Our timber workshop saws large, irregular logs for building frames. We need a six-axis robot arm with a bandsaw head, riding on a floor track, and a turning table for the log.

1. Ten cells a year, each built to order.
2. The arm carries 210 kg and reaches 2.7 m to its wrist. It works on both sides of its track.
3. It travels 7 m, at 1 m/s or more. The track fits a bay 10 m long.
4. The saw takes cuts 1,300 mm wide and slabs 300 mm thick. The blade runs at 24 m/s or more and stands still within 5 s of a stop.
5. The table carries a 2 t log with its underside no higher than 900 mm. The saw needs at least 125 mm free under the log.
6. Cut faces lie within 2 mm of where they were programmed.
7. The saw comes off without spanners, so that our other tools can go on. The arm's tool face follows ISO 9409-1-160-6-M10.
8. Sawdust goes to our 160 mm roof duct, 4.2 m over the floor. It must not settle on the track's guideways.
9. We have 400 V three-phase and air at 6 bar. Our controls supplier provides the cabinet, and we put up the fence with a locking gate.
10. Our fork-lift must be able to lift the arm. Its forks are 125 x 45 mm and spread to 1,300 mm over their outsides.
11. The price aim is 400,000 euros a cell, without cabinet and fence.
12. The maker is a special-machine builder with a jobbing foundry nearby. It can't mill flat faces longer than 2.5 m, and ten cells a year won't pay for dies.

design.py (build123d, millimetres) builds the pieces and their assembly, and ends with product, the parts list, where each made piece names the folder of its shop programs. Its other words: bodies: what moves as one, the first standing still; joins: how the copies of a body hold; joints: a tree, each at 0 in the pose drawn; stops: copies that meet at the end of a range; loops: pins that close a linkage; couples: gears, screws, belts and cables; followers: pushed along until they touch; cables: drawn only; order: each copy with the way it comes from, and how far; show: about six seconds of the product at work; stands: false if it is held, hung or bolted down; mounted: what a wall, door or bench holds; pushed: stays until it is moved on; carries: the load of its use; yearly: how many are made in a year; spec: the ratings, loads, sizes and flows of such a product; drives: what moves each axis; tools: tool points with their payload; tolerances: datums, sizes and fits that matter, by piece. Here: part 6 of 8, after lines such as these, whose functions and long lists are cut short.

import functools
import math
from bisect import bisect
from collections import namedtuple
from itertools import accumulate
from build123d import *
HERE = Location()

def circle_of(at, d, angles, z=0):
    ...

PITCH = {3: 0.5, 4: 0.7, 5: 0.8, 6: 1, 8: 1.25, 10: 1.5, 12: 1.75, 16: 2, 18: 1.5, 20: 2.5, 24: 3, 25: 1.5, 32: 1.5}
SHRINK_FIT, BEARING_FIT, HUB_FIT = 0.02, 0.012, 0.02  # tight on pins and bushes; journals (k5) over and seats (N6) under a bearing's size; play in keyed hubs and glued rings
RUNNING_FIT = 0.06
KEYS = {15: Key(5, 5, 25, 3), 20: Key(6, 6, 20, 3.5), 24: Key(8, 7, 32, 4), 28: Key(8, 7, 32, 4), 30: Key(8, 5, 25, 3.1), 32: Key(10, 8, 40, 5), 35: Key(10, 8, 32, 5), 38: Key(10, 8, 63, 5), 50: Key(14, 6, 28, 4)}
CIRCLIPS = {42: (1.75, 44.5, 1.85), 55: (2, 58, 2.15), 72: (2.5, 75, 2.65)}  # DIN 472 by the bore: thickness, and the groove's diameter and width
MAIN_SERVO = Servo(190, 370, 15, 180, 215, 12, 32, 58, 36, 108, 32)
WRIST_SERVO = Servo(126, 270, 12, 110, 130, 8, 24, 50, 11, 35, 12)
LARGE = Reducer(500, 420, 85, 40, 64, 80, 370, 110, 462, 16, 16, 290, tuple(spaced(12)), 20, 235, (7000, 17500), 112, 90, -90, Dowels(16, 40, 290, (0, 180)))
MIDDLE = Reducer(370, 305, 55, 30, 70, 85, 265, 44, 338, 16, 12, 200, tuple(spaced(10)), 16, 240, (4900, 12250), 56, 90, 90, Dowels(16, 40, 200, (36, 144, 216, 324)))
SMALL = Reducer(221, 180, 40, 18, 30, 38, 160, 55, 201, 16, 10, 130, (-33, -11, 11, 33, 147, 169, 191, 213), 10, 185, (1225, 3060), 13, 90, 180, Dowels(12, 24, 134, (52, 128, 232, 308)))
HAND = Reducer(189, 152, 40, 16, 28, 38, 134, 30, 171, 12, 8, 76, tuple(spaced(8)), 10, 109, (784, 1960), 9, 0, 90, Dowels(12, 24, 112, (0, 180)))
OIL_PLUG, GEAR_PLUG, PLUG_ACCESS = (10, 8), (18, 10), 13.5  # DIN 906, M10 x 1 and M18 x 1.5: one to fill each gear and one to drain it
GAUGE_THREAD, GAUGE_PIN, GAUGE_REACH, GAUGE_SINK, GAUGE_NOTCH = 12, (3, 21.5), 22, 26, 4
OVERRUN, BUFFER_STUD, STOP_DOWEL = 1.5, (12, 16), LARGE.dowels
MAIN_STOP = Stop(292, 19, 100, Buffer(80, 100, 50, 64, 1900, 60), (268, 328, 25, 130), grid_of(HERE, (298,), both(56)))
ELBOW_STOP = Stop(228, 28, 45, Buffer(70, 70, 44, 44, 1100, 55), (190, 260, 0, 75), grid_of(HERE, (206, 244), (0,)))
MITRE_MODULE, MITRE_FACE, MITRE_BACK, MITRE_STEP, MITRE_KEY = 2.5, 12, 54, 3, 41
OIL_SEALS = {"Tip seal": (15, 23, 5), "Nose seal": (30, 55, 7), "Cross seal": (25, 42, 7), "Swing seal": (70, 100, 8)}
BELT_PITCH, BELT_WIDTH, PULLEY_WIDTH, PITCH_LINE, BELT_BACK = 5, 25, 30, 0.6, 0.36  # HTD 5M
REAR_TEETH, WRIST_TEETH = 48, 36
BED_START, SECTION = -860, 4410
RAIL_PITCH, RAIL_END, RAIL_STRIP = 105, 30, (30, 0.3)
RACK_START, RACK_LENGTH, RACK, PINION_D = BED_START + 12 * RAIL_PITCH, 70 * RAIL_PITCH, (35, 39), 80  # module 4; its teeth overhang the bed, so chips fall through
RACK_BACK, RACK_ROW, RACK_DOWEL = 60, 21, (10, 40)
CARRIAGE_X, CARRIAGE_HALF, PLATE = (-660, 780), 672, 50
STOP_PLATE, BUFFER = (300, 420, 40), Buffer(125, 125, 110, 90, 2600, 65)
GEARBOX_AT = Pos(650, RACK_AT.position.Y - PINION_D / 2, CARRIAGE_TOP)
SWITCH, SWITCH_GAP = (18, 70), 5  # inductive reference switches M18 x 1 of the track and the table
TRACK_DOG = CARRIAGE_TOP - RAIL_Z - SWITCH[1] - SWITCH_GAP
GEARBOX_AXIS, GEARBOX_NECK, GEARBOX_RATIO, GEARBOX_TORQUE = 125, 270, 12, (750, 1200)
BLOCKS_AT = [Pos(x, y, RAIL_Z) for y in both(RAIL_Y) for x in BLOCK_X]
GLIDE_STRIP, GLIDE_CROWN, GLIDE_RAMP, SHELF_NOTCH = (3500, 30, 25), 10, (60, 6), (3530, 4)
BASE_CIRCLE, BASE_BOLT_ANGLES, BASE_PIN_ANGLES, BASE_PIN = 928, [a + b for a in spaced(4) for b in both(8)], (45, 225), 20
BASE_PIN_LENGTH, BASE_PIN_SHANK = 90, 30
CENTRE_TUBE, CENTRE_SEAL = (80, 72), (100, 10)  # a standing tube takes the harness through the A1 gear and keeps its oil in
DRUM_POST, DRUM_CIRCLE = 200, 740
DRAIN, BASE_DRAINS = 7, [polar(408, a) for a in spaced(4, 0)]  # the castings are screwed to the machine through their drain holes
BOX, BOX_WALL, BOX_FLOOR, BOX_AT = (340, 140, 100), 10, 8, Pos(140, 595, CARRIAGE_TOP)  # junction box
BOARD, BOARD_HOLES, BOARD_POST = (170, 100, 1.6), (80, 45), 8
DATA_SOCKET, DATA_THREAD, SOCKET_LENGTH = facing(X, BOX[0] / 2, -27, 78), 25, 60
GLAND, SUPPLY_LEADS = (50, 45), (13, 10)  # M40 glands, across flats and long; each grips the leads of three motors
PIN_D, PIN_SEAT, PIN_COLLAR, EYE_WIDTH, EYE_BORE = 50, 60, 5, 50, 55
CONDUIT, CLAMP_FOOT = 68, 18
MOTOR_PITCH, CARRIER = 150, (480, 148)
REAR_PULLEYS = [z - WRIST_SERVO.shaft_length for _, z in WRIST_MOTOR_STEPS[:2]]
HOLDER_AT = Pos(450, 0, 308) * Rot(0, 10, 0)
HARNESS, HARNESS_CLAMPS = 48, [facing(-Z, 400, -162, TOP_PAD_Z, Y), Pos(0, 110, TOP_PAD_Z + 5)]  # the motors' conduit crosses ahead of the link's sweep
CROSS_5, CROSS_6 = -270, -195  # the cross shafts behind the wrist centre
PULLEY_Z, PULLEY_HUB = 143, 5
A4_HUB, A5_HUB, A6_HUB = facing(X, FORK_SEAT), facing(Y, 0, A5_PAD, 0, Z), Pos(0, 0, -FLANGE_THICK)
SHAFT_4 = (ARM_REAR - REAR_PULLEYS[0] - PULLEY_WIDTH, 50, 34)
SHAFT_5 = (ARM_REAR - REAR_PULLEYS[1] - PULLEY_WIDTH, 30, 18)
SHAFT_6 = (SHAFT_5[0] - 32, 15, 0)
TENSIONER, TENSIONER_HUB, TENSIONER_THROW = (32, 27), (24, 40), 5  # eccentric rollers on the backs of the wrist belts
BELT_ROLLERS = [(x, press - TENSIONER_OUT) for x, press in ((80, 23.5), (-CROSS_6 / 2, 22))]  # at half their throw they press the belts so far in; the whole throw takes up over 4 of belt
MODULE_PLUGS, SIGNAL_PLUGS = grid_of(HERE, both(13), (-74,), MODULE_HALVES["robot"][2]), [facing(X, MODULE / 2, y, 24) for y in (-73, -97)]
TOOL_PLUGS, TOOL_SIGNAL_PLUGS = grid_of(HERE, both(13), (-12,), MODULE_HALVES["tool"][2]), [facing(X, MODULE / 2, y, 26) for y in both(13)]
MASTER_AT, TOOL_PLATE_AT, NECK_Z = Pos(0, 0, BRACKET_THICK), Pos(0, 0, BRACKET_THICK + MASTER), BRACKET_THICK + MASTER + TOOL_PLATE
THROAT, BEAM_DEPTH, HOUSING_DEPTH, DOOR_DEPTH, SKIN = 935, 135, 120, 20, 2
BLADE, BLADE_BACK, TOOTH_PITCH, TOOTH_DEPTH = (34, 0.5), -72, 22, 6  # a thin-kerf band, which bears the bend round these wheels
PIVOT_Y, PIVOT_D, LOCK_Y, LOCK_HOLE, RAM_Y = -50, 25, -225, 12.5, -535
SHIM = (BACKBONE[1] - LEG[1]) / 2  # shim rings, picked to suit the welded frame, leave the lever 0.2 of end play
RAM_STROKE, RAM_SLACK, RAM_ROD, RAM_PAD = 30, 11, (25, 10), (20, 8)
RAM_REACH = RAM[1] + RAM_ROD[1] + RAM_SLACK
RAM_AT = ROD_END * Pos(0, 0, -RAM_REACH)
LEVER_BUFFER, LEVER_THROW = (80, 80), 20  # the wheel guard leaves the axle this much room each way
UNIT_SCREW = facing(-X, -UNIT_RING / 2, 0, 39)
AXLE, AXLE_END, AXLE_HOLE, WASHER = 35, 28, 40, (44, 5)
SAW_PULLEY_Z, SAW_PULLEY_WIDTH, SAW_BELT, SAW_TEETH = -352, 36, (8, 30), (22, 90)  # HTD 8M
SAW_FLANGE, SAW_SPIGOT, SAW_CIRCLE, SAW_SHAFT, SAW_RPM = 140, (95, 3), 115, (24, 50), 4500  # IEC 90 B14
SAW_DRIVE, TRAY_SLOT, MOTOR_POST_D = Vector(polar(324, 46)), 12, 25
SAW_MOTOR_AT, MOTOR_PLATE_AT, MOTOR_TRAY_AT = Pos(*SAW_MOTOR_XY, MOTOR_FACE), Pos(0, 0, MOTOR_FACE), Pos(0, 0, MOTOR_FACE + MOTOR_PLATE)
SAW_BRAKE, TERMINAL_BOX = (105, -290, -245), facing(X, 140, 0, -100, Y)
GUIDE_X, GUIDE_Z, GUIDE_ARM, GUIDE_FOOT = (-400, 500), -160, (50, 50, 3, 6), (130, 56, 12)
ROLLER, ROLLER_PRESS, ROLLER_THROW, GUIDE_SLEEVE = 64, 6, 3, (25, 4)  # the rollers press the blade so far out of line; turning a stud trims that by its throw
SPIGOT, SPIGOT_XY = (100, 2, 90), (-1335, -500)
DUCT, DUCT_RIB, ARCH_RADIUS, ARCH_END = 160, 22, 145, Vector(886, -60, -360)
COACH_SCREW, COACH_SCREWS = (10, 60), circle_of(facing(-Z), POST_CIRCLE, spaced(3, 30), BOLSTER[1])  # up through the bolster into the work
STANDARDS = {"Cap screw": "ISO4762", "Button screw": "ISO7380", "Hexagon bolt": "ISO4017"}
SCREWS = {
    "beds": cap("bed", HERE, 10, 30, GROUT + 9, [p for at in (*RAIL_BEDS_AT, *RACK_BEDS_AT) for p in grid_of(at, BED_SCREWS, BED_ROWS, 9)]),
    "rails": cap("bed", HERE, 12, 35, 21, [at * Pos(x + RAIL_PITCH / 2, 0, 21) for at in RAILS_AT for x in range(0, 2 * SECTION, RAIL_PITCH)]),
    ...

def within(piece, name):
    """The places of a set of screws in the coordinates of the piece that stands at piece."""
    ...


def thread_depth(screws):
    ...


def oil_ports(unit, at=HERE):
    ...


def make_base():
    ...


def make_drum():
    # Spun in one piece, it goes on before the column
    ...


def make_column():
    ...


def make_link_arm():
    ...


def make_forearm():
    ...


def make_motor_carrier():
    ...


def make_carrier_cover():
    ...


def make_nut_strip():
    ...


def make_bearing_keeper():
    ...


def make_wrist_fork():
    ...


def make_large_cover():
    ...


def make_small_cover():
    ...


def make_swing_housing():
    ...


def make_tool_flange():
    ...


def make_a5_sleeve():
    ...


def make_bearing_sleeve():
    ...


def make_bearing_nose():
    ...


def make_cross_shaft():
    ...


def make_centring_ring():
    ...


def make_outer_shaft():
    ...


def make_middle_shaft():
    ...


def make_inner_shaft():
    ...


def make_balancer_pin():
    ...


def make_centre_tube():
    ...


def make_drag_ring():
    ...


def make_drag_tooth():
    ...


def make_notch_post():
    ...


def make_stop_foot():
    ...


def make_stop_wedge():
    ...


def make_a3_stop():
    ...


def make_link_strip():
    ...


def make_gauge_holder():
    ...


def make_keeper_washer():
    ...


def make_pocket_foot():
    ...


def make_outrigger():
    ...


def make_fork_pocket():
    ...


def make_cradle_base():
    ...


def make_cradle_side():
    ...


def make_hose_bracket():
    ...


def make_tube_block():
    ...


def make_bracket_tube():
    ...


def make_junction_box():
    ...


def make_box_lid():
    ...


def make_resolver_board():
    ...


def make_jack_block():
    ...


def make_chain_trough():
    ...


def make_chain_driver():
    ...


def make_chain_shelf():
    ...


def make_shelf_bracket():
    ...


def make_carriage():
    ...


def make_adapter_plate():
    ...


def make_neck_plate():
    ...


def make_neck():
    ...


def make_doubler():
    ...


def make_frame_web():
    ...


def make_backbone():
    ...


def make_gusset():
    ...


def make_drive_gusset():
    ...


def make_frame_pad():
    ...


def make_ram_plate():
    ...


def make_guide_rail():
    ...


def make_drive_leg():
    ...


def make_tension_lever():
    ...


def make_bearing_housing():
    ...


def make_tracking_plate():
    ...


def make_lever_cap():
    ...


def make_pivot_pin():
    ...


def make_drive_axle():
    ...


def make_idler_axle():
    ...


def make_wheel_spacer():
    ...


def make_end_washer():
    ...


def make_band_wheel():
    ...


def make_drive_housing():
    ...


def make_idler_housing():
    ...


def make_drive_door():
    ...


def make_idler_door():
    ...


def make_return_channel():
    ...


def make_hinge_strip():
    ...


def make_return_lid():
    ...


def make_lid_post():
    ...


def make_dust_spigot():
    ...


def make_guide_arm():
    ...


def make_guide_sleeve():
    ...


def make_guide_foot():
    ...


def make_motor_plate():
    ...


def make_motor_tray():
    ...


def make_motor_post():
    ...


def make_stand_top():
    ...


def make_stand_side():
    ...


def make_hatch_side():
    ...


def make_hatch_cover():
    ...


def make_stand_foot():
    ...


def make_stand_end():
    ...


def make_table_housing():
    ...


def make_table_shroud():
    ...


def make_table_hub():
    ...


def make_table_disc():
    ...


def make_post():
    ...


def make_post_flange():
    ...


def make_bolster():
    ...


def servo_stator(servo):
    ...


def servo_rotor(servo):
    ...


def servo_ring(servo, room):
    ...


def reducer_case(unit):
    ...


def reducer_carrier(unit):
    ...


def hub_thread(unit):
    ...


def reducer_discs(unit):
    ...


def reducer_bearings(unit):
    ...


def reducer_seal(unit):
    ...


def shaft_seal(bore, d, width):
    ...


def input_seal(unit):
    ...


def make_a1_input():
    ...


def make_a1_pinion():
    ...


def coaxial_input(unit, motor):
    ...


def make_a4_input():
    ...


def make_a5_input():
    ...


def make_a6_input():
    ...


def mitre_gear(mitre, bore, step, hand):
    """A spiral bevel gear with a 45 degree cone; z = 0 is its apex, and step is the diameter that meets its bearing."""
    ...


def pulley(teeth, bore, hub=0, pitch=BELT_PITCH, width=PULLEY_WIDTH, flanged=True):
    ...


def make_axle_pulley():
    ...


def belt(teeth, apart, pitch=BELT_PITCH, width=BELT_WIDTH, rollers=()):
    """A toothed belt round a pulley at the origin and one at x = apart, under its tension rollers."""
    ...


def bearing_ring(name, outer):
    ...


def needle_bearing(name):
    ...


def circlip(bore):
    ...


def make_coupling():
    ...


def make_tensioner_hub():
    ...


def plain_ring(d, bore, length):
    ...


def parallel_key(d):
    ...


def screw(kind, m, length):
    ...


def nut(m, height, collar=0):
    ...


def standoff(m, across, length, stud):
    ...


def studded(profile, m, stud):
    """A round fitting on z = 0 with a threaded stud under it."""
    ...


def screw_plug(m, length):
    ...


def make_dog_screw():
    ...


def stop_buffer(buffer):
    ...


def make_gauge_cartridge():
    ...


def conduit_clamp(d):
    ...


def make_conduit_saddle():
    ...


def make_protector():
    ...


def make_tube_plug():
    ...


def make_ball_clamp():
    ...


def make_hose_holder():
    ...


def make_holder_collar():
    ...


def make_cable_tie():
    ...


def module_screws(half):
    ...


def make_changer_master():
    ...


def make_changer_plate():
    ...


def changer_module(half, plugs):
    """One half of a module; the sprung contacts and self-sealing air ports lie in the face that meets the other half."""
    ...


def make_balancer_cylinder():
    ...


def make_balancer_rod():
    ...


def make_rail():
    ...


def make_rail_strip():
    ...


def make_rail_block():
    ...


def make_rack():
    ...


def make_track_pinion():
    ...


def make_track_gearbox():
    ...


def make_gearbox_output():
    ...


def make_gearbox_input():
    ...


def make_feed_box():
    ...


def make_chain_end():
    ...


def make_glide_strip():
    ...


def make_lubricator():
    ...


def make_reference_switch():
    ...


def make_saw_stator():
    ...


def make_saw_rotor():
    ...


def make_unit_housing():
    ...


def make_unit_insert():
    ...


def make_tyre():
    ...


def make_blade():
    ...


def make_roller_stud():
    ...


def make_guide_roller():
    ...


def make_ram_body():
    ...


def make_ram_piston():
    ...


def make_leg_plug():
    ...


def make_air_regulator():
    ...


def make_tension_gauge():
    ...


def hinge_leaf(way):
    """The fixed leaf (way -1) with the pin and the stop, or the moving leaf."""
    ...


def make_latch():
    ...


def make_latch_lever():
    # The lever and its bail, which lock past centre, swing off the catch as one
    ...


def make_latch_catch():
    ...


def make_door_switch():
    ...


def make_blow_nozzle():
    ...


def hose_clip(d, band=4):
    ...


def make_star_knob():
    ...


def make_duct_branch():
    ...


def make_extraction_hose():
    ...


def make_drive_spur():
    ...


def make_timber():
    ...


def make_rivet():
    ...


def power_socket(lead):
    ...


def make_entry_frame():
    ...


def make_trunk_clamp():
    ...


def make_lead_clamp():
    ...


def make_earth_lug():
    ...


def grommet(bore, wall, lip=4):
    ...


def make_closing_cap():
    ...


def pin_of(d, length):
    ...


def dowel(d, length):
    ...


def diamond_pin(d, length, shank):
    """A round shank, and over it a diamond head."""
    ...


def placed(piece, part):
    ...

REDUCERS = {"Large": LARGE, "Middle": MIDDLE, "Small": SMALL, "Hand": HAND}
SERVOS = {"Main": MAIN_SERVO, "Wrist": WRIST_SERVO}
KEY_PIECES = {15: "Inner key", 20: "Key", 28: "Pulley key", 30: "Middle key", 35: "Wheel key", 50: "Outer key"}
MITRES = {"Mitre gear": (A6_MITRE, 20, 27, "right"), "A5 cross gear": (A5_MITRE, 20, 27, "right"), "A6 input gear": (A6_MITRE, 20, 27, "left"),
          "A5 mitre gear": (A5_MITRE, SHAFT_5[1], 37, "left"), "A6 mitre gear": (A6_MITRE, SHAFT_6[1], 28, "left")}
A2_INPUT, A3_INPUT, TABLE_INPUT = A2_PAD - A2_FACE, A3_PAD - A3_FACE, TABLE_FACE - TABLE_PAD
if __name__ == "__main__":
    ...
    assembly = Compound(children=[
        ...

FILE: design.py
        *placed("Chain trough", make_chain_trough()),  # Chain trough
        *placed("Chain end", make_chain_end()),  # Chain end
        *placed("Chain driver", make_chain_driver()),  # Chain driver
        *placed("Shelf bracket", make_shelf_bracket()),  # Shelf bracket
        *placed("Chain shelf", make_chain_shelf()),  # Chain shelf
        *placed("Glide strip", make_glide_strip()),  # Glide strip
        *placed("Rail", make_rail()),  # Rail
        *placed("Rail strip", make_rail_strip()),  # Rail strip
        *placed("Rack", make_rack()),  # Rack
        *placed("Rack dowel", dowel(*RACK_DOWEL)),  # Rack dowel
        *placed("Track dog", studded([(10, 0), (10, TRACK_DOG, 1)], 10, 15)),  # Track dog
        *placed("Feed box", make_feed_box()),  # Feed box
        *placed("Rail block", make_rail_block()),  # Rail block
        *placed("Carriage", make_carriage()),  # Carriage
        *placed("Adapter plate", make_adapter_plate()),  # Adapter plate
        *placed("Track gearbox", make_track_gearbox()),  # Track gearbox
        *placed("Gearbox output", make_gearbox_output()),  # Gearbox output
        *placed("Gearbox input", make_gearbox_input()),  # Gearbox input
        *placed("Track pinion", make_track_pinion()),  # Track pinion
        *placed("Keeper washer", make_keeper_washer()),  # Keeper washer
        *placed("Jack block", make_jack_block()),  # Jack block
        *placed("Lock nut M8", nut(8, 6.8)),  # Lock nut M8
        *placed("Lubricator", make_lubricator()),  # Lubricator
        *placed("Reference switch", make_reference_switch()),  # Reference switch
        *placed("Main stator", servo_stator(MAIN_SERVO)),  # Main stator
        *placed("Main rotor", servo_rotor(MAIN_SERVO)),  # Main rotor
        *placed("Main brake", servo_ring(MAIN_SERVO, 1)),  # Main brake
        *placed("Main resolver", servo_ring(MAIN_SERVO, 2)),  # Main resolver
        *placed("Junction box", make_junction_box()),  # Junction box
        *placed("Box lid", make_box_lid()),  # Box lid
        *placed("Data socket", studded([(16, 0), (16, 6), (12, 6), (12, 22), (15, 22), (15, 44), (11, SOCKET_LENGTH)], DATA_THREAD, BOX_WALL)),  # Data socket
        *placed("Power socket", power_socket(SUPPLY_LEADS[0])),  # Power socket
        *placed("Wrist power socket", power_socket(SUPPLY_LEADS[1])),  # Wrist power socket
        *placed("Lead clamp", make_lead_clamp()),  # Lead clamp
        *placed("Earth lug", make_earth_lug()),  # Earth lug
        *placed("Entry frame", make_entry_frame()),  # Entry frame
        *placed("Trunk clamp", make_trunk_clamp()),  # Trunk clamp
        *placed("Board standoff", standoff(3, 5.5, BOARD_POST, 6)),  # Board standoff
        *placed("Resolver board", make_resolver_board()),  # Resolver board
        *placed("Base", make_base()),  # Base
        *placed("Base dowel", pin_of(BASE_PIN + SHRINK_FIT, BASE_PIN_LENGTH)),  # Base dowel
        *placed("Base diamond pin", diamond_pin(BASE_PIN, BASE_PIN_LENGTH, BASE_PIN_SHANK)),  # Base diamond pin
        *placed("Base washer", plain_ring(44, 25, 4)),  # Base washer
        *placed("Drum standoff", standoff(8, 17, DRUM_POST, 12)),  # Drum standoff
        *placed("Drum", make_drum()),  # Drum
        *placed("Column", make_column()),  # Column
        *placed("Centre tube", make_centre_tube()),  # Centre tube
        *placed("Centre seal", shaft_seal(CENTRE_TUBE[0], *CENTRE_SEAL)),  # Centre seal
        *placed("Gear plug", screw_plug(*GEAR_PLUG)),  # Gear plug
        *placed("Oil plug", screw_plug(*OIL_PLUG)),  # Oil plug
        *placed("Drag ring", make_drag_ring()),  # Drag ring
        *placed("Drag tooth", make_drag_tooth()),  # Drag tooth
        *placed("Notch post", make_notch_post()),  # Notch post
        *placed("Stop foot", make_stop_foot()),  # Stop foot
        *placed("Stop wedge", make_stop_wedge()),  # Stop wedge
        *placed("A1 buffer", stop_buffer(MAIN_STOP.buffer)),  # A1 buffer
        *placed("Dowel 16", dowel(*LARGE.dowels[:2])),  # Dowel 16
        *placed("Diamond pin 16", diamond_pin(*LARGE.dowels[:2], LARGE.dowels.length / 2)),  # Diamond pin 16
        *placed("Diamond pin 12", diamond_pin(*SMALL.dowels[:2], SMALL.dowels.length / 2)),  # Diamond pin 12
        *placed("Large reducer case", reducer_case(LARGE)),  # Large reducer case
        *placed("Large reducer carrier", reducer_carrier(LARGE)),  # Large reducer carrier
        *placed("Large reducer discs", reducer_discs(LARGE)),  # Large reducer discs
        *placed("Large reducer bearings", reducer_bearings(LARGE)),  # Large reducer bearings
        *placed("Large reducer seal", reducer_seal(LARGE)),  # Large reducer seal
        *placed("Large input seal", input_seal(LARGE)),  # Large input seal
        *placed("A1 input", make_a1_input()),  # A1 input
        *placed("A1 pinion", make_a1_pinion()),  # A1 pinion
        *placed("A2 input", coaxial_input(LARGE, -A2_INPUT)),  # A2 input
        *placed("Closing cap", make_closing_cap()),  # Closing cap
        *placed("A2 buffer", stop_buffer(MAIN_STOP.buffer)),  # A2 buffer
        *placed("Pocket foot", make_pocket_foot()),  # Pocket foot
        *placed("Outrigger", make_outrigger()),  # Outrigger
        *placed("Fork pocket", make_fork_pocket()),  # Fork pocket
        *placed("Gauge cartridge", make_gauge_cartridge()),  # Gauge cartridge
        *placed("Conduit clamp", conduit_clamp(CONDUIT)),  # Conduit clamp
        *placed("Conduit saddle", make_conduit_saddle()),  # Conduit saddle
        *placed("Harness clamp", conduit_clamp(HARNESS)),  # Harness clamp
        *placed("Link arm", make_link_arm()),  # Link arm
        *placed("Link strip", make_link_strip()),  # Link strip
        *placed("Balancer cylinder", make_balancer_cylinder()),  # Balancer cylinder
        *placed("Balancer rod", make_balancer_rod()),  # Balancer rod
        *placed("Balancer pin", make_balancer_pin()),  # Balancer pin
        *placed("Eye bush", plain_ring(EYE_BORE + 2 * SHRINK_FIT, PIN_D, EYE_WIDTH)),  # Eye bush
        *placed("Forearm", make_forearm()),  # Forearm
        *placed("Middle reducer case", reducer_case(MIDDLE)),  # Middle reducer case
        *placed("Middle reducer carrier", reducer_carrier(MIDDLE)),  # Middle reducer carrier
        *placed("Middle reducer discs", reducer_discs(MIDDLE)),  # Middle reducer discs
        *placed("Middle reducer bearings", reducer_bearings(MIDDLE)),  # Middle reducer bearings
        *placed("Middle reducer seal", reducer_seal(MIDDLE)),  # Middle reducer seal
        *placed("Middle input seal", input_seal(MIDDLE)),  # Middle input seal
        *placed("A3 input", coaxial_input(MIDDLE, -A3_INPUT)),  # A3 input
        *placed("A3 stop", make_a3_stop()),  # A3 stop
        *placed("A3 buffer", stop_buffer(ELBOW_STOP.buffer)),  # A3 buffer
        *placed("Motor carrier", make_motor_carrier()),  # Motor carrier
        *placed("Nut strip", make_nut_strip()),  # Nut strip
        *placed("Carrier cover", make_carrier_cover()),  # Carrier cover
        *placed("Lock nut M6", nut(6, 5.2)),  # Lock nut M6
        *placed("Bearing keeper", make_bearing_keeper()),  # Bearing keeper
        *placed("Wrist stator", servo_stator(WRIST_SERVO)),  # Wrist stator
        *placed("Wrist rotor", servo_rotor(WRIST_SERVO)),  # Wrist rotor
        *placed("Wrist brake", servo_ring(WRIST_SERVO, 1)),  # Wrist brake
        *placed("Wrist resolver", servo_ring(WRIST_SERVO, 2)),  # Wrist resolver
        *placed("Coupling", make_coupling()),  # Coupling
        *placed("Outer shaft", make_outer_shaft()),  # Outer shaft
        *placed("Key", parallel_key(20)),  # Key
        *placed("Outer key", parallel_key(SHAFT_4[1])),  # Outer key
        *placed("Middle key", parallel_key(SHAFT_5[1])),  # Middle key
        *placed("Inner key", parallel_key(SHAFT_6[1])),  # Inner key
        *placed("Wheel key", parallel_key(AXLE)),  # Wheel key
        *placed("Pulley key", parallel_key(AXLE_END)),  # Pulley key
        *placed("Middle shaft", make_middle_shaft()),  # Middle shaft
        *placed("Inner shaft", make_inner_shaft()),  # Inner shaft
        *placed("A4 pulley", pulley(REAR_TEETH, SHAFT_4[1], REAR_PULLEYS[0])),  # A4 pulley
        *placed("Motor pulley", pulley(REAR_TEETH, WRIST_SERVO.shaft, flanged=False)),  # Motor pulley
        *placed("Rear belt", belt([REAR_TEETH] * 2, MOTOR_PITCH)),  # Rear belt
        *placed("A5 pulley", pulley(REAR_TEETH, SHAFT_5[1])),  # A5 pulley
        *placed("Bearing 6010 outer", bearing_ring("6010", True)),  # Bearing 6010 outer
        *placed("Bearing 6010 inner", bearing_ring("6010", False)),  # Bearing 6010 inner
        *placed("Needle bearing", needle_bearing("HK3020")),  # Needle bearing
        *placed("Tip bearing", needle_bearing("NK15/16")),  # Tip bearing
        *placed("Pilot bearing", needle_bearing("BK1512")),  # Pilot bearing
        *placed("Thrust bearing", needle_bearing("AXK1528")),  # Thrust bearing
        *placed("Steady bearing", needle_bearing("HK1516")),  # Steady bearing
        *placed("Tip seal", shaft_seal(*OIL_SEALS["Tip seal"])),  # Tip seal
        *placed("Nose seal", shaft_seal(*OIL_SEALS["Nose seal"])),  # Nose seal
        *placed("Cross seal", shaft_seal(*OIL_SEALS["Cross seal"])),  # Cross seal
        *placed("Swing seal", shaft_seal(*OIL_SEALS["Swing seal"])),  # Swing seal
        *placed("Bearing nose", make_bearing_nose()),  # Bearing nose
        *placed("Circlip 42", circlip(42)),  # Circlip 42
        *placed("Circlip 55", circlip(55)),  # Circlip 55
        *placed("Dog screw", make_dog_screw()),  # Dog screw
        *placed("Hole plug", pin_of(DRAIN + 0.4, -10)),  # Hole plug
        *placed("Cradle base", make_cradle_base()),  # Cradle base
        *placed("Cradle side", make_cradle_side()),  # Cradle side
        *placed("Hose holder", make_hose_holder()),  # Hose holder

        *placed("Holder collar", make_holder_collar()),  # Holder collar
        *placed("Clamp nut", nut(12, 10.8)),  # Clamp nut
        *placed("Small reducer case", reducer_case(SMALL)),  # Small reducer case
        *placed("Small reducer carrier", reducer_carrier(SMALL)),  # Small reducer carrier
        *placed("Small reducer discs", reducer_discs(SMALL)),  # Small reducer discs
        *placed("Small reducer bearings", reducer_bearings(SMALL)),  # Small reducer bearings
        *placed("Small reducer seal", reducer_seal(SMALL)),  # Small reducer seal
        *placed("Small input seal", input_seal(SMALL)),  # Small input seal
        *placed("A4 input", make_a4_input()),  # A4 input
        *placed("Bearing 6006 outer", bearing_ring("6006", True)),  # Bearing 6006 outer
        *placed("Bearing 6006 inner", bearing_ring("6006", False)),  # Bearing 6006 inner
        *placed("Wrist fork", make_wrist_fork()),  # Wrist fork
        *placed("A5 mitre gear", mitre_gear(*MITRES["A5 mitre gear"])),  # A5 mitre gear
        *placed("A6 mitre gear", mitre_gear(*MITRES["A6 mitre gear"])),  # A6 mitre gear
        *placed("Bearing sleeve", make_bearing_sleeve()),  # Bearing sleeve
        *placed("A5 sleeve", make_a5_sleeve()),  # A5 sleeve
        *placed("A5 cross gear", mitre_gear(*MITRES["A5 cross gear"])),  # A5 cross gear
        *placed("Cross shaft", make_cross_shaft()),  # Cross shaft
        *placed("Mitre gear", mitre_gear(*MITRES["Mitre gear"])),  # Mitre gear
        *placed("A6 input gear", mitre_gear(*MITRES["A6 input gear"])),  # A6 input gear
        *placed("Wrist pulley", pulley(WRIST_TEETH, 20, hub=-PULLEY_HUB)),  # Wrist pulley
        *placed("Bearing 6004 outer", bearing_ring("6004", True)),  # Bearing 6004 outer
        *placed("Bearing 6004 inner", bearing_ring("6004", False)),  # Bearing 6004 inner
        *placed("A5 belt", belt([WRIST_TEETH] * 2, -CROSS_5, rollers=BELT_ROLLERS[:1])),  # A5 belt
        *placed("A6 belt", belt([WRIST_TEETH] * 2, -CROSS_6, rollers=BELT_ROLLERS[1:])),  # A6 belt
        *placed("Tensioner hub", make_tensioner_hub()),  # Tensioner hub
        *placed("Tensioner roller", plain_ring(TENSIONER[0], TENSIONER_HUB[0] + RUNNING_FIT, TENSIONER[1])),  # Tensioner roller
        *placed("Large cover", make_large_cover()),  # Large cover
        *placed("Small cover", make_small_cover()),  # Small cover
        *placed("Centring ring", make_centring_ring()),  # Centring ring
        *placed("Swing housing", make_swing_housing()),  # Swing housing
        *placed("Gauge holder", make_gauge_holder()),  # Gauge holder
        *placed("A5 input", make_a5_input()),  # A5 input
        *placed("Bearing 61914 outer", bearing_ring("61914", True)),  # Bearing 61914 outer
        *placed("Bearing 61914 inner", bearing_ring("61914", False)),  # Bearing 61914 inner
        *placed("Hand reducer case", reducer_case(HAND)),  # Hand reducer case
        *placed("Hand reducer carrier", reducer_carrier(HAND)),  # Hand reducer carrier
        *placed("Hand reducer discs", reducer_discs(HAND)),  # Hand reducer discs
        *placed("Hand reducer bearings", reducer_bearings(HAND)),  # Hand reducer bearings
        *placed("Hand reducer seal", reducer_seal(HAND)),  # Hand reducer seal
        *placed("Hand input seal", input_seal(HAND)),  # Hand input seal
        *placed("A6 input", make_a6_input()),  # A6 input
        *placed("Tool flange", make_tool_flange()),  # Tool flange
        *placed("Hose bracket", make_hose_bracket()),  # Hose bracket
        *placed("Tube block", make_tube_block()),  # Tube block
        *placed("Bracket tube", make_bracket_tube()),  # Bracket tube
        *placed("Set screw", pin_of(8, -12)),  # Set screw
        *placed("Tube plug", make_tube_plug()),  # Tube plug
        *placed("Ball clamp", make_ball_clamp()),  # Ball clamp
        *placed("Cable tie", make_cable_tie()),  # Cable tie
        *placed("Protector", make_protector()),  # Protector
        *placed("Changer master", make_changer_master()),  # Changer master
        *placed("Changer plate", make_changer_plate()),  # Changer plate
        *placed("Signal module", changer_module("tool", TOOL_SIGNAL_PLUGS)),  # Signal module
        *placed("Power module", changer_module("tool", TOOL_PLUGS)),  # Power module
        *placed("Robot signal module", changer_module("robot", SIGNAL_PLUGS)),  # Robot signal module
        *placed("Robot power module", changer_module("robot", MODULE_PLUGS)),  # Robot power module
        *placed("Neck plate", make_neck_plate()),  # Neck plate
        *placed("Neck", make_neck()),  # Neck
        *placed("Backbone", make_backbone()),  # Backbone
        *placed("Doubler", make_doubler()),  # Doubler
        *placed("Frame web", make_frame_web()),  # Frame web
        *placed("Gusset", make_gusset()),  # Gusset
        *placed("Drive gusset", make_drive_gusset()),  # Drive gusset
        *placed("Frame pad", make_frame_pad()),  # Frame pad
        *placed("Ram plate", make_ram_plate()),  # Ram plate
        *placed("Guide rail", make_guide_rail()),  # Guide rail
        *placed("Drive leg", make_drive_leg()),  # Drive leg
        *placed("Leg plug", make_leg_plug()),  # Leg plug
        *placed("Tension lever", make_tension_lever()),  # Tension lever
        *placed("Lever buffer", plain_ring(LEVER_BUFFER[0], PIVOT_D - 0.5, LEVER_BUFFER[1])),  # Lever buffer
        *placed("Lever cap", make_lever_cap()),  # Lever cap
        *placed("Air regulator", make_air_regulator()),  # Air regulator
        *placed("Tension gauge", make_tension_gauge()),  # Tension gauge
        *placed("Pivot pin", make_pivot_pin()),  # Pivot pin
        *placed("End washer", make_end_washer()),  # End washer
        *placed("Ram body", make_ram_body()),  # Ram body
        *placed("Ram piston", make_ram_piston()),  # Ram piston
        *placed("Thrust pad", studded([(RAM_PAD[0] / 2, 0), (RAM_PAD[0] / 2, RAM_PAD[1], 7)], 12, 14)),  # Thrust pad
        *placed("Flange unit housing", make_unit_housing()),  # Flange unit housing
        *placed("Flange unit insert", make_unit_insert()),  # Flange unit insert
        *placed("Unit set screw", pin_of(8, -8)),  # Unit set screw
        *placed("Tracking plate", make_tracking_plate()),  # Tracking plate
        *placed("Bearing housing", make_bearing_housing()),  # Bearing housing
        *placed("Bearing 22207 outer", bearing_ring("22207", True)),  # Bearing 22207 outer
        *placed("Bearing 22207 inner", bearing_ring("22207", False)),  # Bearing 22207 inner
        *placed("Circlip 72", circlip(72)),  # Circlip 72
        *placed("Wheel spacer", make_wheel_spacer()),  # Wheel spacer
        *placed("Pivot shim", plain_ring(36, PIVOT_D, SHIM - 0.1)),  # Pivot shim
        *placed("Lock shim", plain_ring(19, 13, SHIM)),  # Lock shim
        *placed("Drive axle", make_drive_axle()),  # Drive axle
        *placed("Band wheel", make_band_wheel()),  # Band wheel
        *placed("Tyre", make_tyre()),  # Tyre
        *placed("Idler axle", make_idler_axle()),  # Idler axle
        *placed("Blade", make_blade()),  # Blade
        *placed("Axle pulley", make_axle_pulley()),  # Axle pulley
        *placed("Saw pulley", pulley(SAW_TEETH[0], SAW_SHAFT[0], pitch=SAW_BELT[0], width=SAW_PULLEY_WIDTH)),  # Saw pulley
        *placed("Saw belt", belt(SAW_TEETH[::-1], SAW_DRIVE.length, *SAW_BELT)),  # Saw belt
        *placed("Motor post", make_motor_post()),  # Motor post
        *placed("Tray washer", plain_ring(24, 13, 2.5)),  # Tray washer
        *placed("Motor tray", make_motor_tray()),  # Motor tray
        *placed("Saw stator", make_saw_stator()),  # Saw stator
        *placed("Saw rotor", make_saw_rotor()),  # Saw rotor
        *placed("Saw brake", plain_ring(SAW_BRAKE[0], SAW_SHAFT[0] + 1, SAW_BRAKE[2] - SAW_BRAKE[1])),  # Saw brake
        *placed("Motor plate", make_motor_plate()),  # Motor plate
        *placed("Drive housing", make_drive_housing()),  # Drive housing
        *placed("Idler housing", make_idler_housing()),  # Idler housing
        *placed("Return channel", make_return_channel()),  # Return channel
        *placed("Drive door", make_drive_door()),  # Drive door
        *placed("Idler door", make_idler_door()),  # Idler door
        *placed("Hinge strip", make_hinge_strip()),  # Hinge strip
        *placed("Return lid", make_return_lid()),  # Return lid
        *placed("Lid post", make_lid_post()),  # Lid post
        *placed("Star knob", make_star_knob()),  # Star knob
        *placed("Hinge", hinge_leaf(-1)),  # Hinge
        *placed("Latch", make_latch()),  # Latch
        *placed("Hinge leaf", hinge_leaf(1)),  # Hinge leaf
        *placed("Latch lever", make_latch_lever()),  # Latch lever
        *placed("Latch catch", make_latch_catch()),  # Latch catch
        *placed("Door switch", make_door_switch()),  # Door switch
        *placed("Lead grommet", grommet(8, SKIN, 1.5)),  # Lead grommet
        *placed("Blow nozzle", make_blow_nozzle()),  # Blow nozzle
        *placed("Rivet", make_rivet()),  # Rivet
        *placed("Guide foot", make_guide_foot()),  # Guide foot
        *placed("Guide arm", make_guide_arm()),  # Guide arm
        *placed("Roller stud", make_roller_stud()),  # Roller stud
        *placed("Guide roller", make_guide_roller()),  # Guide roller
        *placed("Guide sleeve", make_guide_sleeve()),  # Guide sleeve
        *placed("Roller nut", nut(16, 14.8, 4.8)),  # Roller nut
        *placed("Dust spigot", make_dust_spigot()),  # Dust spigot
        *placed("Duct branch", make_duct_branch()),  # Duct branch
        *placed("Extraction hose", make_extraction_hose()),  # Extraction hose
        *placed("Hose clip", hose_clip(SPIGOT[0])),  # Hose clip
        *placed("Roof spigot", plain_ring(DUCT + 6, DUCT, 80)),  # Roof spigot
        *placed("Stand top", make_stand_top()),  # Stand top
        *placed("Stand side", make_stand_side()),  # Stand side
        *placed("Hatch side", make_hatch_side()),  # Hatch side
        *placed("Hatch cover", make_hatch_cover()),  # Hatch cover
        *placed("Stand foot", make_stand_foot()),  # Stand foot
        *placed("Stand end", make_stand_end()),  # Stand end
        *placed("Trunnion", studded([(26, 0), (26, 10), (38, 10), (38, 46, 3)], 16, 27)),  # Trunnion
        *placed("Trunnion nut", nut(16, 14.8)),  # Trunnion nut
        *placed("Table housing", make_table_housing()),  # Table housing
        *placed("Table shroud", make_table_shroud()),  # Table shroud
        *placed("Table input", coaxial_input(MIDDLE, -TABLE_INPUT)),  # Table input
        *placed("Table hub", make_table_hub()),  # Table hub
        *placed("Table disc", make_table_disc()),  # Table disc
        *placed("Table dog", studded([(16, 0), (16, 130, 3)], 10, 20)),  # Table dog
        *placed("Post", make_post()),  # Post
        *placed("Post flange", make_post_flange()),  # Post flange
        *placed("Bolster", make_bolster()),  # Bolster
        *placed("Timber", make_timber()),  # Timber
        *placed("Drive spur", make_drive_spur()),  # Drive spur
        *placed("Coach screw", screw("Hexagon bolt", *COACH_SCREW)),  # Coach screw
        *placed("Hub set screw", pin_of(6, -6)),  # Hub set screw
        *placed("Cap screw M10x30", screw("Cap screw", 10, 30)),  # Cap screw M10x30
        *placed("Cap screw M12x35", screw("Cap screw", 12, 35)),  # Cap screw M12x35
        *placed("Cap screw M10x45", screw("Cap screw", 10, 45)),  # Cap screw M10x45
        *placed("Button screw M6x10", screw("Button screw", 6, 10)),  # Button screw M6x10
        *placed("Button screw M6x16", screw("Button screw", 6, 16)),  # Button screw M6x16
        *placed("Cap screw M8x20", screw("Cap screw", 8, 20)),  # Cap screw M8x20
        *placed("Cap screw M8x12", screw("Cap screw", 8, 12)),  # Cap screw M8x12
        *placed("Cap screw M10x25", screw("Cap screw", 10, 25)),  # Cap screw M10x25
        *placed("Cap screw M10x65", screw("Cap screw", 10, 65)),  # Cap screw M10x65
        *placed("Cap screw M20x80", screw("Cap screw", 20, 80)),  # Cap screw M20x80
        *placed("Cap screw M16x50", screw("Cap screw", 16, 50)),  # Cap screw M16x50
        *placed("Cap screw M8x35", screw("Cap screw", 8, 35)),  # Cap screw M8x35
        *placed("Hexagon bolt M8x40", screw("Hexagon bolt", 8, 40)),  # Hexagon bolt M8x40
        *placed("Cap screw M16x30", screw("Cap screw", 16, 30)),  # Cap screw M16x30
        *placed("Cap screw M6x40", screw("Cap screw", 6, 40)),  # Cap screw M6x40
        *placed("Cap screw M3x6", screw("Cap screw", 3, 6)),  # Cap screw M3x6
        *placed("Button screw M4x12", screw("Button screw", 4, 12)),  # Button screw M4x12
        *placed("Button screw M6x8", screw("Button screw", 6, 8)),  # Button screw M6x8
        *placed("Hexagon bolt M24x80", screw("Hexagon bolt", 24, 80)),  # Hexagon bolt M24x80
        *placed("Button screw M8x16", screw("Button screw", 8, 16)),  # Button screw M8x16
        *placed("Cap screw M20x60", screw("Cap screw", 20, 60)),  # Cap screw M20x60
        *placed("Cap screw M16x65", screw("Cap screw", 16, 65)),  # Cap screw M16x65
        *placed("Cap screw M12x25", screw("Cap screw", 12, 25)),  # Cap screw M12x25
        *placed("Cap screw M12x50", screw("Cap screw", 12, 50)),  # Cap screw M12x50
        *placed("Cap screw M10x35", screw("Cap screw", 10, 35)),  # Cap screw M10x35
        *placed("Cap screw M10x75", screw("Cap screw", 10, 75)),  # Cap screw M10x75
        *placed("Cap screw M10x110", screw("Cap screw", 10, 110)),  # Cap screw M10x110
        *placed("Cap screw M8x25", screw("Cap screw", 8, 25)),  # Cap screw M8x25
        *placed("Hexagon bolt M6x30", screw("Hexagon bolt", 6, 30)),  # Hexagon bolt M6x30
        *placed("Button screw M4x10", screw("Button screw", 4, 10)),  # Button screw M4x10
        *placed("Cap screw M6x16", screw("Cap screw", 6, 16)),  # Cap screw M6x16
        *placed("Button screw M8x20", screw("Button screw", 8, 20)),  # Button screw M8x20
        *placed("Cap screw M10x80", screw("Cap screw", 10, 80)),  # Cap screw M10x80
        *placed("Cap screw M6x20", screw("Cap screw", 6, 20)),  # Cap screw M6x20
        *placed("Cap screw M8x30", screw("Cap screw", 8, 30)),  # Cap screw M8x30
        *placed("Button screw M6x20", screw("Button screw", 6, 20)),  # Button screw M6x20
        *placed("Cap screw M12x20", screw("Cap screw", 12, 20)),  # Cap screw M12x20
        *placed("Cap screw M12x30", screw("Cap screw", 12, 30)),  # Cap screw M12x30
        *placed("Hexagon bolt M8x35", screw("Hexagon bolt", 8, 35)),  # Hexagon bolt M8x35
        *placed("Cap screw M6x25", screw("Cap screw", 6, 25)),  # Cap screw M6x25
        *placed("Hexagon bolt M12x40", screw("Hexagon bolt", 12, 40)),  # Hexagon bolt M12x40
        *placed("Button screw M6x60", screw("Button screw", 6, 60)),  # Button screw M6x60
        *placed("Cap screw M10x20", screw("Cap screw", 10, 20)),  # Cap screw M10x20
        *placed("Cap screw M16x45", screw("Cap screw", 16, 45)),  # Cap screw M16x45
        *placed("Button screw M4x25", screw("Button screw", 4, 25)),  # Button screw M4x25
        *placed("Cap screw M12x100", screw("Cap screw", 12, 100)),  # Cap screw M12x100
        *placed("Cap screw M12x40", screw("Cap screw", 12, 40)),  # Cap screw M12x40
        *placed("Cap screw M10x50", screw("Cap screw", 10, 50)),  # Cap screw M10x50
        *placed("Button screw M8x25", screw("Button screw", 8, 25)),  # Button screw M8x25
    ])


# ---------------------------------------------------------------- product
ORANGE, BLACK, WHITE, GREY, DARK = "#cf6a3a paint", "#18191b paint", "#eceef2 paint", "#77787a paint", "#35373b paint"
EARTH = "#9bb52a plastic"
STEEL, IRON, CAST_ALLOY, ALLOY, ALLOY_SHEET = "mild steel S235", "ductile iron", "aluminium A356", "aluminium 6061-T6", "aluminium 5052-H32"


def made(material, finish, *names):
    return {name: {"folder": name.lower().replace(" ", "_"), "material": material, "finish": finish} for name in names}


def bought(name, finish="steel", material="steel C45", **more):
    return {"bought": name, "finish": finish, "material": material, **more}


def thread(male, m, at, depth, pitch=None):
    return {"male": male, "d": m, "pitch": pitch or PITCH[m], "from": [*at.position], "to": [*(at * Pos(0, 0, -depth)).position]}


def stud(m, length):
    return [thread(True, m, HERE, length)]


def sockets(piece, *names, count=None):
    return [thread(False, SCREWS[n].m, at * Pos(0, 0, -SCREWS[n].grip), thread_depth(SCREWS[n])) for n in names for at in within(piece, n)[:count]]


def standoff_entry(m, length, stud_length, material):
    return bought(f"hexagon standoff M{m} x {length}, male-female", "zinc steel", material, threads=[*stud(m, stud_length), thread(False, m, Pos(0, 0, length), 2 * m)])


def servo_entries(size, servo):
    name = f"AC servo motor 400 V {servo.torque} N m ({servo.peak} peak) 3400 rpm, flange {servo.square}, with 24 V holding brake and resolver"
    shares = {"stator": (0.66, BLACK), "rotor": (0.24, "steel"), "brake": (0.09, "blackened steel"), "resolver": (0.01, "copper")}
    return {f"{size} {part}": bought(name, finish, grams=round(1000 * servo.kg * share)) for part, (share, finish) in shares.items()}


def reducer_name(unit):
    return f"cycloidal reducer {unit.ratio}:1, flange {unit.flange}, {unit.torque[0]} N m rated, {unit.torque[1]} N m accelerating, sealed and oil-filled, with angular-contact main bearings and input gear"


def reducer_entries(size, unit):
    shares = {"case": (0.36, BLACK if unit is LARGE else ORANGE), "carrier": (0.3, "steel"), "discs": (0.2, "steel")}
    entries = {f"{size} reducer {part}": bought(reducer_name(unit), finish, grams=round(1000 * unit.kg * share)) for part, (share, finish) in shares.items()}
    entries[f"{size} reducer carrier"]["threads"] = [thread(False, unit.hub_screw, at, hub_thread(unit)) for at in circle_of(HERE, unit.hub_circle, unit.hub_angles, unit.height)]
    entries[f"{size} reducer carrier"]["threads"] += sockets(A4_HUB * Pos(0, 0, -unit.height), "nose") * (unit is SMALL)
    entries[f"{size} reducer case"]["threads"] = [thread(False, OIL_PLUG[0], at, OIL_PLUG[1] + 2, 1) for at in oil_ports(unit)]
    seals = {f"{size} {seal}": bought(reducer_name(unit), "black rubber", "rubber NBR") for seal in ("reducer seal", "input seal")}
    return {**entries, **seals, f"{size} reducer bearings": bought(reducer_name(unit), "chrome", "bearing steel 100Cr6")}


def buffer_entry(kind, buffer):
    name = f"{kind} buffer {buffer.d} x {buffer.length} with stud M{BUFFER_STUD[0]}, {buffer.joules} J and {buffer.kn} kN at a stroke of {buffer.stroke}"
    return bought(name, "black rubber", "TPU", threads=stud(*BUFFER_STUD))


def pulley_entry(teeth, bore, pitch=BELT_PITCH):
    return bought(f"timing pulley HTD {pitch}M, {teeth} teeth, bore {bore} with keyway", "aluminium", ALLOY)


RACK_SET = f"rack and pinion set, module 4, hardened, {RACK_LENGTH} long in five lengths drilled at {RAIL_PITCH}, splined pinion of 20 teeth"
GEARBOX = f"right-angle planetary gearbox {GEARBOX_RATIO}:1, {GEARBOX_TORQUE[0]} N m rated, {GEARBOX_TORQUE[1]} N m accelerating, splined output, oiled for life"
COUNTERBALANCE = "hydropneumatic counterbalance cylinder 70/40 x 430, 50 to 115 bar, with two accumulators 0.95 l and self-lubricating bushes in its eyes"
CHANGER, FLANGE_UNIT = "tool changer 208 with pneumatic ball clamp, lock valve and lock sensors, fail-safe, 300 kg", "flange bearing unit UCF207"
SAW_MOTOR = f"permanent-magnet motor 400 V 5.5 kW {SAW_RPM} rpm for an inverter, IEC 90 B14, fan-cooled, IP55, with 24 V spring brake 8 N m"
RAM_UNIT = f"compact air cylinder ISO 21287, bore 100, stroke {RAM_STROKE}, with end-of-stroke switch"
HOLDER_UNIT = "hose retraction box for 70 mm conduit"
ROLLER_UNIT, TENSIONER_UNIT = "sawmill blade guide roller 64 on eccentric stud M16", "belt tension roller 32 x 27 on eccentric hub"

# Cut edges of sheet, plate and tube are broken 0.2 to 0.5 before bending, welding and coating: on the brush deburrer, or with a flap disc where a piece is too large for it.
PIECES = {
    **made(IRON, ORANGE, "Base", "Column", "Link arm", "Table housing"),
    **made(CAST_ALLOY, ORANGE, "Forearm", "Wrist fork", "Swing housing", "Large cover", "Small cover"),
    **made(ALLOY, ORANGE, "Motor carrier", "Neck plate", "Neck"),
    **made(ALLOY_SHEET, ORANGE, "Carrier cover"),
    **made(ALLOY, "aluminium", "Junction box", "Gauge holder", "Bearing housing", "Motor plate", "Hose bracket", "Tube block", "Lever cap", "Tension lever", "Tracking plate"),
    **made(ALLOY, "black anodised aluminium", "Drive leg"),
    **made(ALLOY, BLACK, "Band wheel"),
    **made(ALLOY, WHITE, "Lid post", "Dust spigot"),
    **made(ALLOY_SHEET, "aluminium", "Box lid"),
    **made(ALLOY_SHEET, "black anodised aluminium", "Motor tray"),
    **made(ALLOY_SHEET, WHITE, "Drive housing", "Idler housing", "Drive door", "Idler door", "Return channel", "Hinge strip", "Return lid"),
    **made(STEEL, BLACK, "Sleeper", "Track beam", "Cross member", "Upstand", "Rail bed", "Rack bed", "Chain trough", "Chain shelf", "Shelf bracket", "Stop plate", "Cover stand", "Pocket foot", "Outrigger", "Fork pocket", "Cradle base", "Cradle side", "Guide arm", "Guide foot", "Guide sleeve", "Post", "Post flange"),
    **made(STEEL, GREY, "Deck", "Rail guard", "Rail roof", "Rack guard", "Chain cover", "Stand top", "Stand side", "Hatch side", "Hatch cover", "Stand end", "Stand foot"),
    **made(ALLOY, DARK, "Backbone", "Doubler", "Frame web", "Gusset", "Drive gusset", "Frame pad", "Ram plate", "Guide rail", "Motor post"),
    **made(STEEL, ORANGE, "Link strip", "Carriage", "Chain driver", "Table shroud"),
    **made(STEEL, "#6d6259 paint", "Adapter plate", "Table hub", "Table disc"),
    **made(STEEL, "zinc steel", "End washer", "Keeper washer", "Jack block", "Nut strip", "Bearing keeper", "Bracket tube"),
    **made("steel DC01", BLACK, "Drum"),
    **made("structural steel S355", "zinc steel", "Drag ring", "Drag tooth"),
    **made("structural steel S355", BLACK, "Bolster"),
    **made("structural steel S355", ORANGE, "Stop foot", "Stop wedge", "A3 stop"),
    **made("steel C45", "blackened steel", "Centre tube", "Notch post", "Tool flange", "Bearing sleeve", "A5 sleeve", "Bearing nose", "Centring ring", "Cross shaft", "Outer shaft", "Pivot pin", "Wheel spacer", "Drive axle", "Idler axle"),
    **made("alloy steel 42CrMo4", "steel", "Balancer pin"),
    **made("hardened shaft steel", "steel", "Middle shaft", "Inner shaft"),
    **made("FR4", "green plastic", "Resolver board"),
    **{name: entry for size, servo in SERVOS.items() for name, entry in servo_entries(size, servo).items()},
    **{name: entry for size, unit in REDUCERS.items() for name, entry in reducer_entries(size, unit).items()},
    **{name: bought(reducer_name(unit)) for name, unit in (("A1 input", LARGE), ("A1 pinion", LARGE), ("A2 input", LARGE), ("A3 input", MIDDLE), ("Table input", MIDDLE), ("A4 input", SMALL), ("A5 input", SMALL), ("A6 input", HAND))},
    **{f"Bearing {name} {side}": bought(f"deep-groove ball bearing {name}-2RS", "chrome", "bearing steel 100Cr6") for name in ("6004", "6006", "6010", "61914") for side in ("outer", "inner")},
    **{f"{s.kind} M{s.m}x{s.length}": {"bought": f"{STANDARDS[s.kind]} M{s.m}x{s.length}", "finish": "blackened steel"} for s in SCREWS.values()},
    **{name: bought(f"spiral mitre gear, {hand} hand, module {MITRE_MODULE}, {mitre.teeth} teeth, hardened and ground, bore {bore} with keyway", "steel", "case-hardening steel 16MnCr5") for name, (mitre, bore, _, hand) in MITRES.items()},
    **{name: bought(f"high-power timing belt HTD {size}", "black rubber", "rubber CR") for name, size in (("Rear belt", "540-5M-25"), ("A5 belt", "725-5M-25"), ("A6 belt", "575-5M-25"), ("Saw belt", "1120-8M-30"))},
    "A4 pulley": pulley_entry(REAR_TEETH, SHAFT_4[1]),
    "A5 pulley": pulley_entry(REAR_TEETH, SHAFT_5[1]),
    "Motor pulley": pulley_entry(REAR_TEETH, WRIST_SERVO.shaft),
    "Wrist pulley": pulley_entry(WRIST_TEETH, 20),
    "Axle pulley": pulley_entry(SAW_TEETH[1], AXLE_END, SAW_BELT[0]),
    "Saw pulley": pulley_entry(SAW_TEETH[0], SAW_SHAFT[0], SAW_BELT[0]),
    "Coupling": bought("sleeve coupling 24/15 with keyways"),
    **{name: bought("parallel key DIN6885 A {} x {} x {}, steel C45".format(*KEYS[d])) for d, name in KEY_PIECES.items()},
    **{f"Circlip {bore}": bought("bore circlip DIN 472 {} x {}, groove {} x {}".format(bore, *sizes), "blackened steel", "spring steel", flexible=True) for bore, sizes in CIRCLIPS.items()},
    **{name: bought(kind, "chrome", "bearing steel 100Cr6") for name, kind in (("Needle bearing", "drawn-cup needle bearing HK3020"), ("Tip bearing", "needle bearing NK15/16"), ("Steady bearing", "sealed drawn-cup needle bearing HK1516-2RS"),
                                                                               ("Pilot bearing", "closed needle bearing BK1512, 15 x 21 x 12"), ("Thrust bearing", "needle thrust bearing AXK1528 with two washers"))},
    "Dog screw": bought("set screw with dog point ISO 4028 M6 x 10", "blackened steel", threads=stud(6, 6)),
    "Tensioner hub": bought(TENSIONER_UNIT),
    "Tensioner roller": bought(TENSIONER_UNIT, "chrome", "bearing steel 100Cr6"),
    "Hole plug": bought("rubber push-in plug for a 7 mm hole", ORANGE, "rubber NBR"),
    "Rail": bought(f"profile rail, size 45, {2 * (SECTION - RAIL_END)} long"),
    "Rail strip": bought("self-adhesive cover strip for a profile rail, size 45", "steel", "stainless spring steel 301"),
    "Grout": bought("epoxy machine grout", "#3a3c3e plastic", "resin"),
    "Jack screw": {"bought": "ISO4026 M10x25"},
    "Rack dowel": {"bought": "ISO2338 10x40"},
    **{f"Lock nut M{m}": {"bought": f"ISO4032 M{m}"} for m in (6, 8)},
    "Track dog": bought(f"stop pin 20 x {TRACK_DOG} with stud M10", "blackened steel", threads=stud(10, 15)),
    "Reference switch": bought("inductive proximity switch M18 x 1, range 8, 24 V, with lock nut and keyed plug", "chrome", "brass C360", grams=90, threads=[thread(True, SWITCH[0], HERE, SWITCH[1], 1)]),
    "Lubricator": bought("gas-driven single-point lubricator 125 ml with stud M12 and oil brush", "#d8d8d2 plastic", "PA6", grams=260, threads=stud(12, PLATE)),
    "Chain end": bought("energy chain 175 x 56, bend radius 175, 4823 long, with dividers for two storeys and end brackets with strain relief", "black plastic", "PA6-GF30", grams=9000),
    "Glide strip": bought("clip-on wear strip {1} x {2} for a 3 mm edge, {0} long, with ramped ends".format(*GLIDE_STRIP), "black plastic", "UHMW-PE"),
    "Rail block": bought("ball runner block for a profile rail, size 45, with scrapers and oil reservoirs", threads=sockets(BLOCKS_AT[0], "blocks", count=4)),
    "Rack": bought(RACK_SET, "blackened steel"),
    "Track pinion": bought(RACK_SET),
    "Track gearbox": bought(GEARBOX, DARK, grams=38000, threads=sockets(GEARBOX_AT, "track motor")),
    "Gearbox output": bought(GEARBOX, threads=sockets(GEARBOX_AT, "pinion")),
    "Gearbox input": bought(GEARBOX),
    "Track buffer": buffer_entry("cellular polyurethane", BUFFER),
    **{f"{axis} buffer": buffer_entry("elastomer profile", stop.buffer) for axis, stop in (("A1", MAIN_STOP), ("A2", MAIN_STOP), ("A3", ELBOW_STOP))},
    "Dowel 16": bought(f"hardened dowel pin {STOP_DOWEL.d} m6 x {STOP_DOWEL.length}, steel, ISO 8734", "steel", "bearing steel 100Cr6"),
    **{f"Diamond pin {d}": bought(f"hardened locating dowel pin with diamond head, shank {d} m6, {length} long, steel", "steel", "bearing steel 100Cr6") for d, length, *_ in (LARGE.dowels, SMALL.dowels)},
    "Centre seal": bought("rotary shaft seal 80 x 100 x 10, type AS, nbr", "black rubber", "rubber NBR"),
    **{name: bought("rotary shaft seal {} x {} x {}, type A, fkm".format(*size), "black rubber", "rubber FKM") for name, size in OIL_SEALS.items()},
    "Gear plug": bought("taper screw plug DIN906 M18x1.5, steel, hexagon socket 8", "blackened steel", threads=stud(*GEAR_PLUG)),
    "Oil plug": bought("taper screw plug DIN906 M10x1, steel, hexagon socket 5", "blackened steel", threads=[thread(True, OIL_PLUG[0], HERE, OIL_PLUG[1], 1)]),
    "Eye bush": bought(COUNTERBALANCE, "bronze", "phosphor bronze"),
    "Feed box": bought("heavy-duty connector housing with keyed inserts and cable glands, 690 V 76 A a pole", GREY, CAST_ALLOY, grams=4500),
    "Data socket": bought("keyed circular connector M25, 50 V 5 A, with plug", "zinc steel", ALLOY, threads=stud(DATA_THREAD, BOX_WALL)),
    **{name: bought(f"keyed modular connector size 24 B with high hood and M40 gland with an insert for 3 x {d} mm: 10 poles 1000 V 70 A, 12 poles 250 V 10 A and earth", "zinc steel", CAST_ALLOY, grams=900)
       for name, d in zip(("Power socket", "Wrist power socket"), SUPPLY_LEADS)},
    "Lead clamp": bought("cable strain-relief clamp for 14, 10 and 8 mm", "black plastic", "PA6"),
    "Earth lug": bought("crimp ring terminal M6", "zinc steel", "copper"),
    "Entry frame": bought("split cable entry frame size 24 B, IP65, with gasket and strain-relieving grommets for 3 x 13, 3 x 10 and 6 x 6 mm", "black plastic", "PA6"),
    "Trunk clamp": bought("split cable strain-relief clamp with rubber inlay, for a 38 mm bundle and 14, 10 and 8 mm", "black plastic", "PA6"),
    "Board standoff": standoff_entry(3, BOARD_POST, 6, "brass C360"),
    "Drum standoff": standoff_entry(8, DRUM_POST, 12, STEEL),
    "Tray washer": {"bought": "ISO7089 M12"},
    "Base dowel": {"bought": "ISO2338 20x90", "finish": "blackened steel"},
    "Base diamond pin": bought(f"hardened locating dowel pin with diamond head, shank {BASE_PIN} m6, {BASE_PIN_LENGTH} long, steel", "blackened steel", "bearing steel 100Cr6"),
    "Base washer": {"bought": "ISO7089 M24"},
    "Clamp nut": {"bought": "ISO4032 M12"},
    "Roller nut": {"bought": "ISO7040 M16"},
    "Trunnion nut": {"bought": "ISO4032 M16"},
    "Hub set screw": {"bought": "ISO4026 M6x6"},
    "Set screw": {"bought": "ISO4026 M8x12"},
    "Closing cap": bought("rubber-cased gearbox closing cap 130 x 12", ORANGE, "rubber NBR"),
    "Gauge cartridge": bought("mastering gauge cartridge M12 with cap and pointed pin, sprung back, stroke 5", threads=stud(GAUGE_THREAD, GAUGE_THREAD)),
    "Conduit clamp": bought("hinged conduit clamp 68 with stud M12", "#55575a plastic", "PA6", threads=stud(12, 16)),
    "Conduit saddle": bought("ribbed conduit saddle 68", "#2a2b2d plastic", "PA6"),
    "Harness clamp": bought("hinged conduit clamp 48 with stud M12", "#55575a plastic", "PA6", threads=stud(12, 16)),
    "Hose holder": bought(HOLDER_UNIT, "#b9bbb4 plastic", "PA6", grams=4200, threads=sockets(HOLDER_AT, "holder left", "holder right")),

    "Holder collar": bought(HOLDER_UNIT, "black plastic", "PA6"),
    "Cable tie": bought("cable tie 7.6 x 200", "black plastic", "PA6"),
    "Protector": bought("conduit protector ring 70", "#55575a plastic", "PA6"),
    "Tube plug": bought("rubber push-in plug for 30 x 3 round tube", "black rubber", "rubber EPDM"),
    "Ball clamp": bought("conduit ball-joint clamp 70 for a 30 mm tube", "#3a3c3e plastic", "PA6"),
    "Balancer cylinder": bought(COUNTERBALANCE, BLACK, grams=36000),
    "Balancer rod": bought(COUNTERBALANCE, "chrome"),
    "Changer master": bought(CHANGER, "aluminium", ALLOY, grams=7000, threads=sockets(MASTER_AT, *module_screws("robot"))),
    "Changer plate": bought(CHANGER, "aluminium", ALLOY, grams=3600, threads=sockets(TOOL_PLATE_AT, *module_screws("tool"))),
    "Signal module": bought("tool changer signal module, tool half, 19 poles, 50 V 3 A, with keyed plugs", "#d79a1e plastic", "PA6", grams=300),
    "Power module": bought("tool changer power and air module, tool half, 3 poles 500 V 40 A and earth, 2 poles 24 V 5 A, 10 bar, with keyed plugs", "black plastic", "PA6", grams=350),
    "Robot signal module": bought("tool changer signal module, robot half, 19 poles, 50 V 3 A, with keyed plugs", "#d79a1e plastic", "PA6", grams=180),
    "Robot power module": bought("tool changer power and air module, robot half, 3 poles 500 V 40 A and earth, 2 poles 24 V 5 A, 10 bar, with keyed plugs", "black plastic", "PA6", grams=220),
    "Saw stator": bought(SAW_MOTOR, BLACK, CAST_ALLOY, grams=8400, threads=sockets(SAW_MOTOR_AT, "saw motor")),
    "Saw rotor": bought(SAW_MOTOR, grams=3600),
    "Saw brake": bought(SAW_MOTOR, "blackened steel", grams=1500),
    "Flange unit housing": bought(FLANGE_UNIT, DARK, "cast iron", grams=1020),
    "Flange unit insert": bought(FLANGE_UNIT, "chrome", "bearing steel 100Cr6", grams=480, threads=[thread(False, 8, UNIT_SCREW, 8)]),
    "Unit set screw": {"bought": "ISO4026 M8x8"},
    **{f"Bearing 22207 {side}": bought("sealed spherical roller bearing 22207-2RS, 35 x 72 x 28, C = 88 kN", "chrome", "bearing steel 100Cr6") for side in ("outer", "inner")},
    "Pivot shim": bought("stack of shim rings DIN 988 25 x 36", "steel", "spring steel"),
    "Lock shim": bought("stack of shim rings DIN 988 13 x 19", "steel", "spring steel"),
    "Tyre": bought("crowned urethane bandsaw tyre 468 x 35 x 6", "#4a4038 plastic", "TPU"),
    "Blade": bought("bandsaw blade 6290 x {} x {}, pitch 22, hardened teeth".format(*BLADE), "steel", "spring steel"),
    "Roller stud": bought(ROLLER_UNIT, "blackened steel", threads=[thread(True, 16, Pos(-ROLLER_THROW, 0, 5 - GUIDE_ARM[1]), 28)]),
    "Guide roller": bought(ROLLER_UNIT, "chrome", "bearing steel 100Cr6"),
    "Ram body": bought(RAM_UNIT, "aluminium", ALLOY, grams=1800, threads=sockets(RAM_AT, "ram")),
    "Ram piston": bought(RAM_UNIT, "chrome", grams=700, threads=[thread(False, 12, Pos(0, 0, RAM_REACH), 20)]),
    "Thrust pad": bought("hardened crowned thrust pad {} x {} with stud M12".format(*RAM_PAD), "blackened steel", threads=stud(12, 14)),
    "Lever buffer": bought("hollow polyurethane buffer {} x {}, 80 Shore A, for a 25 pin".format(*LEVER_BUFFER), "black rubber", "TPU"),
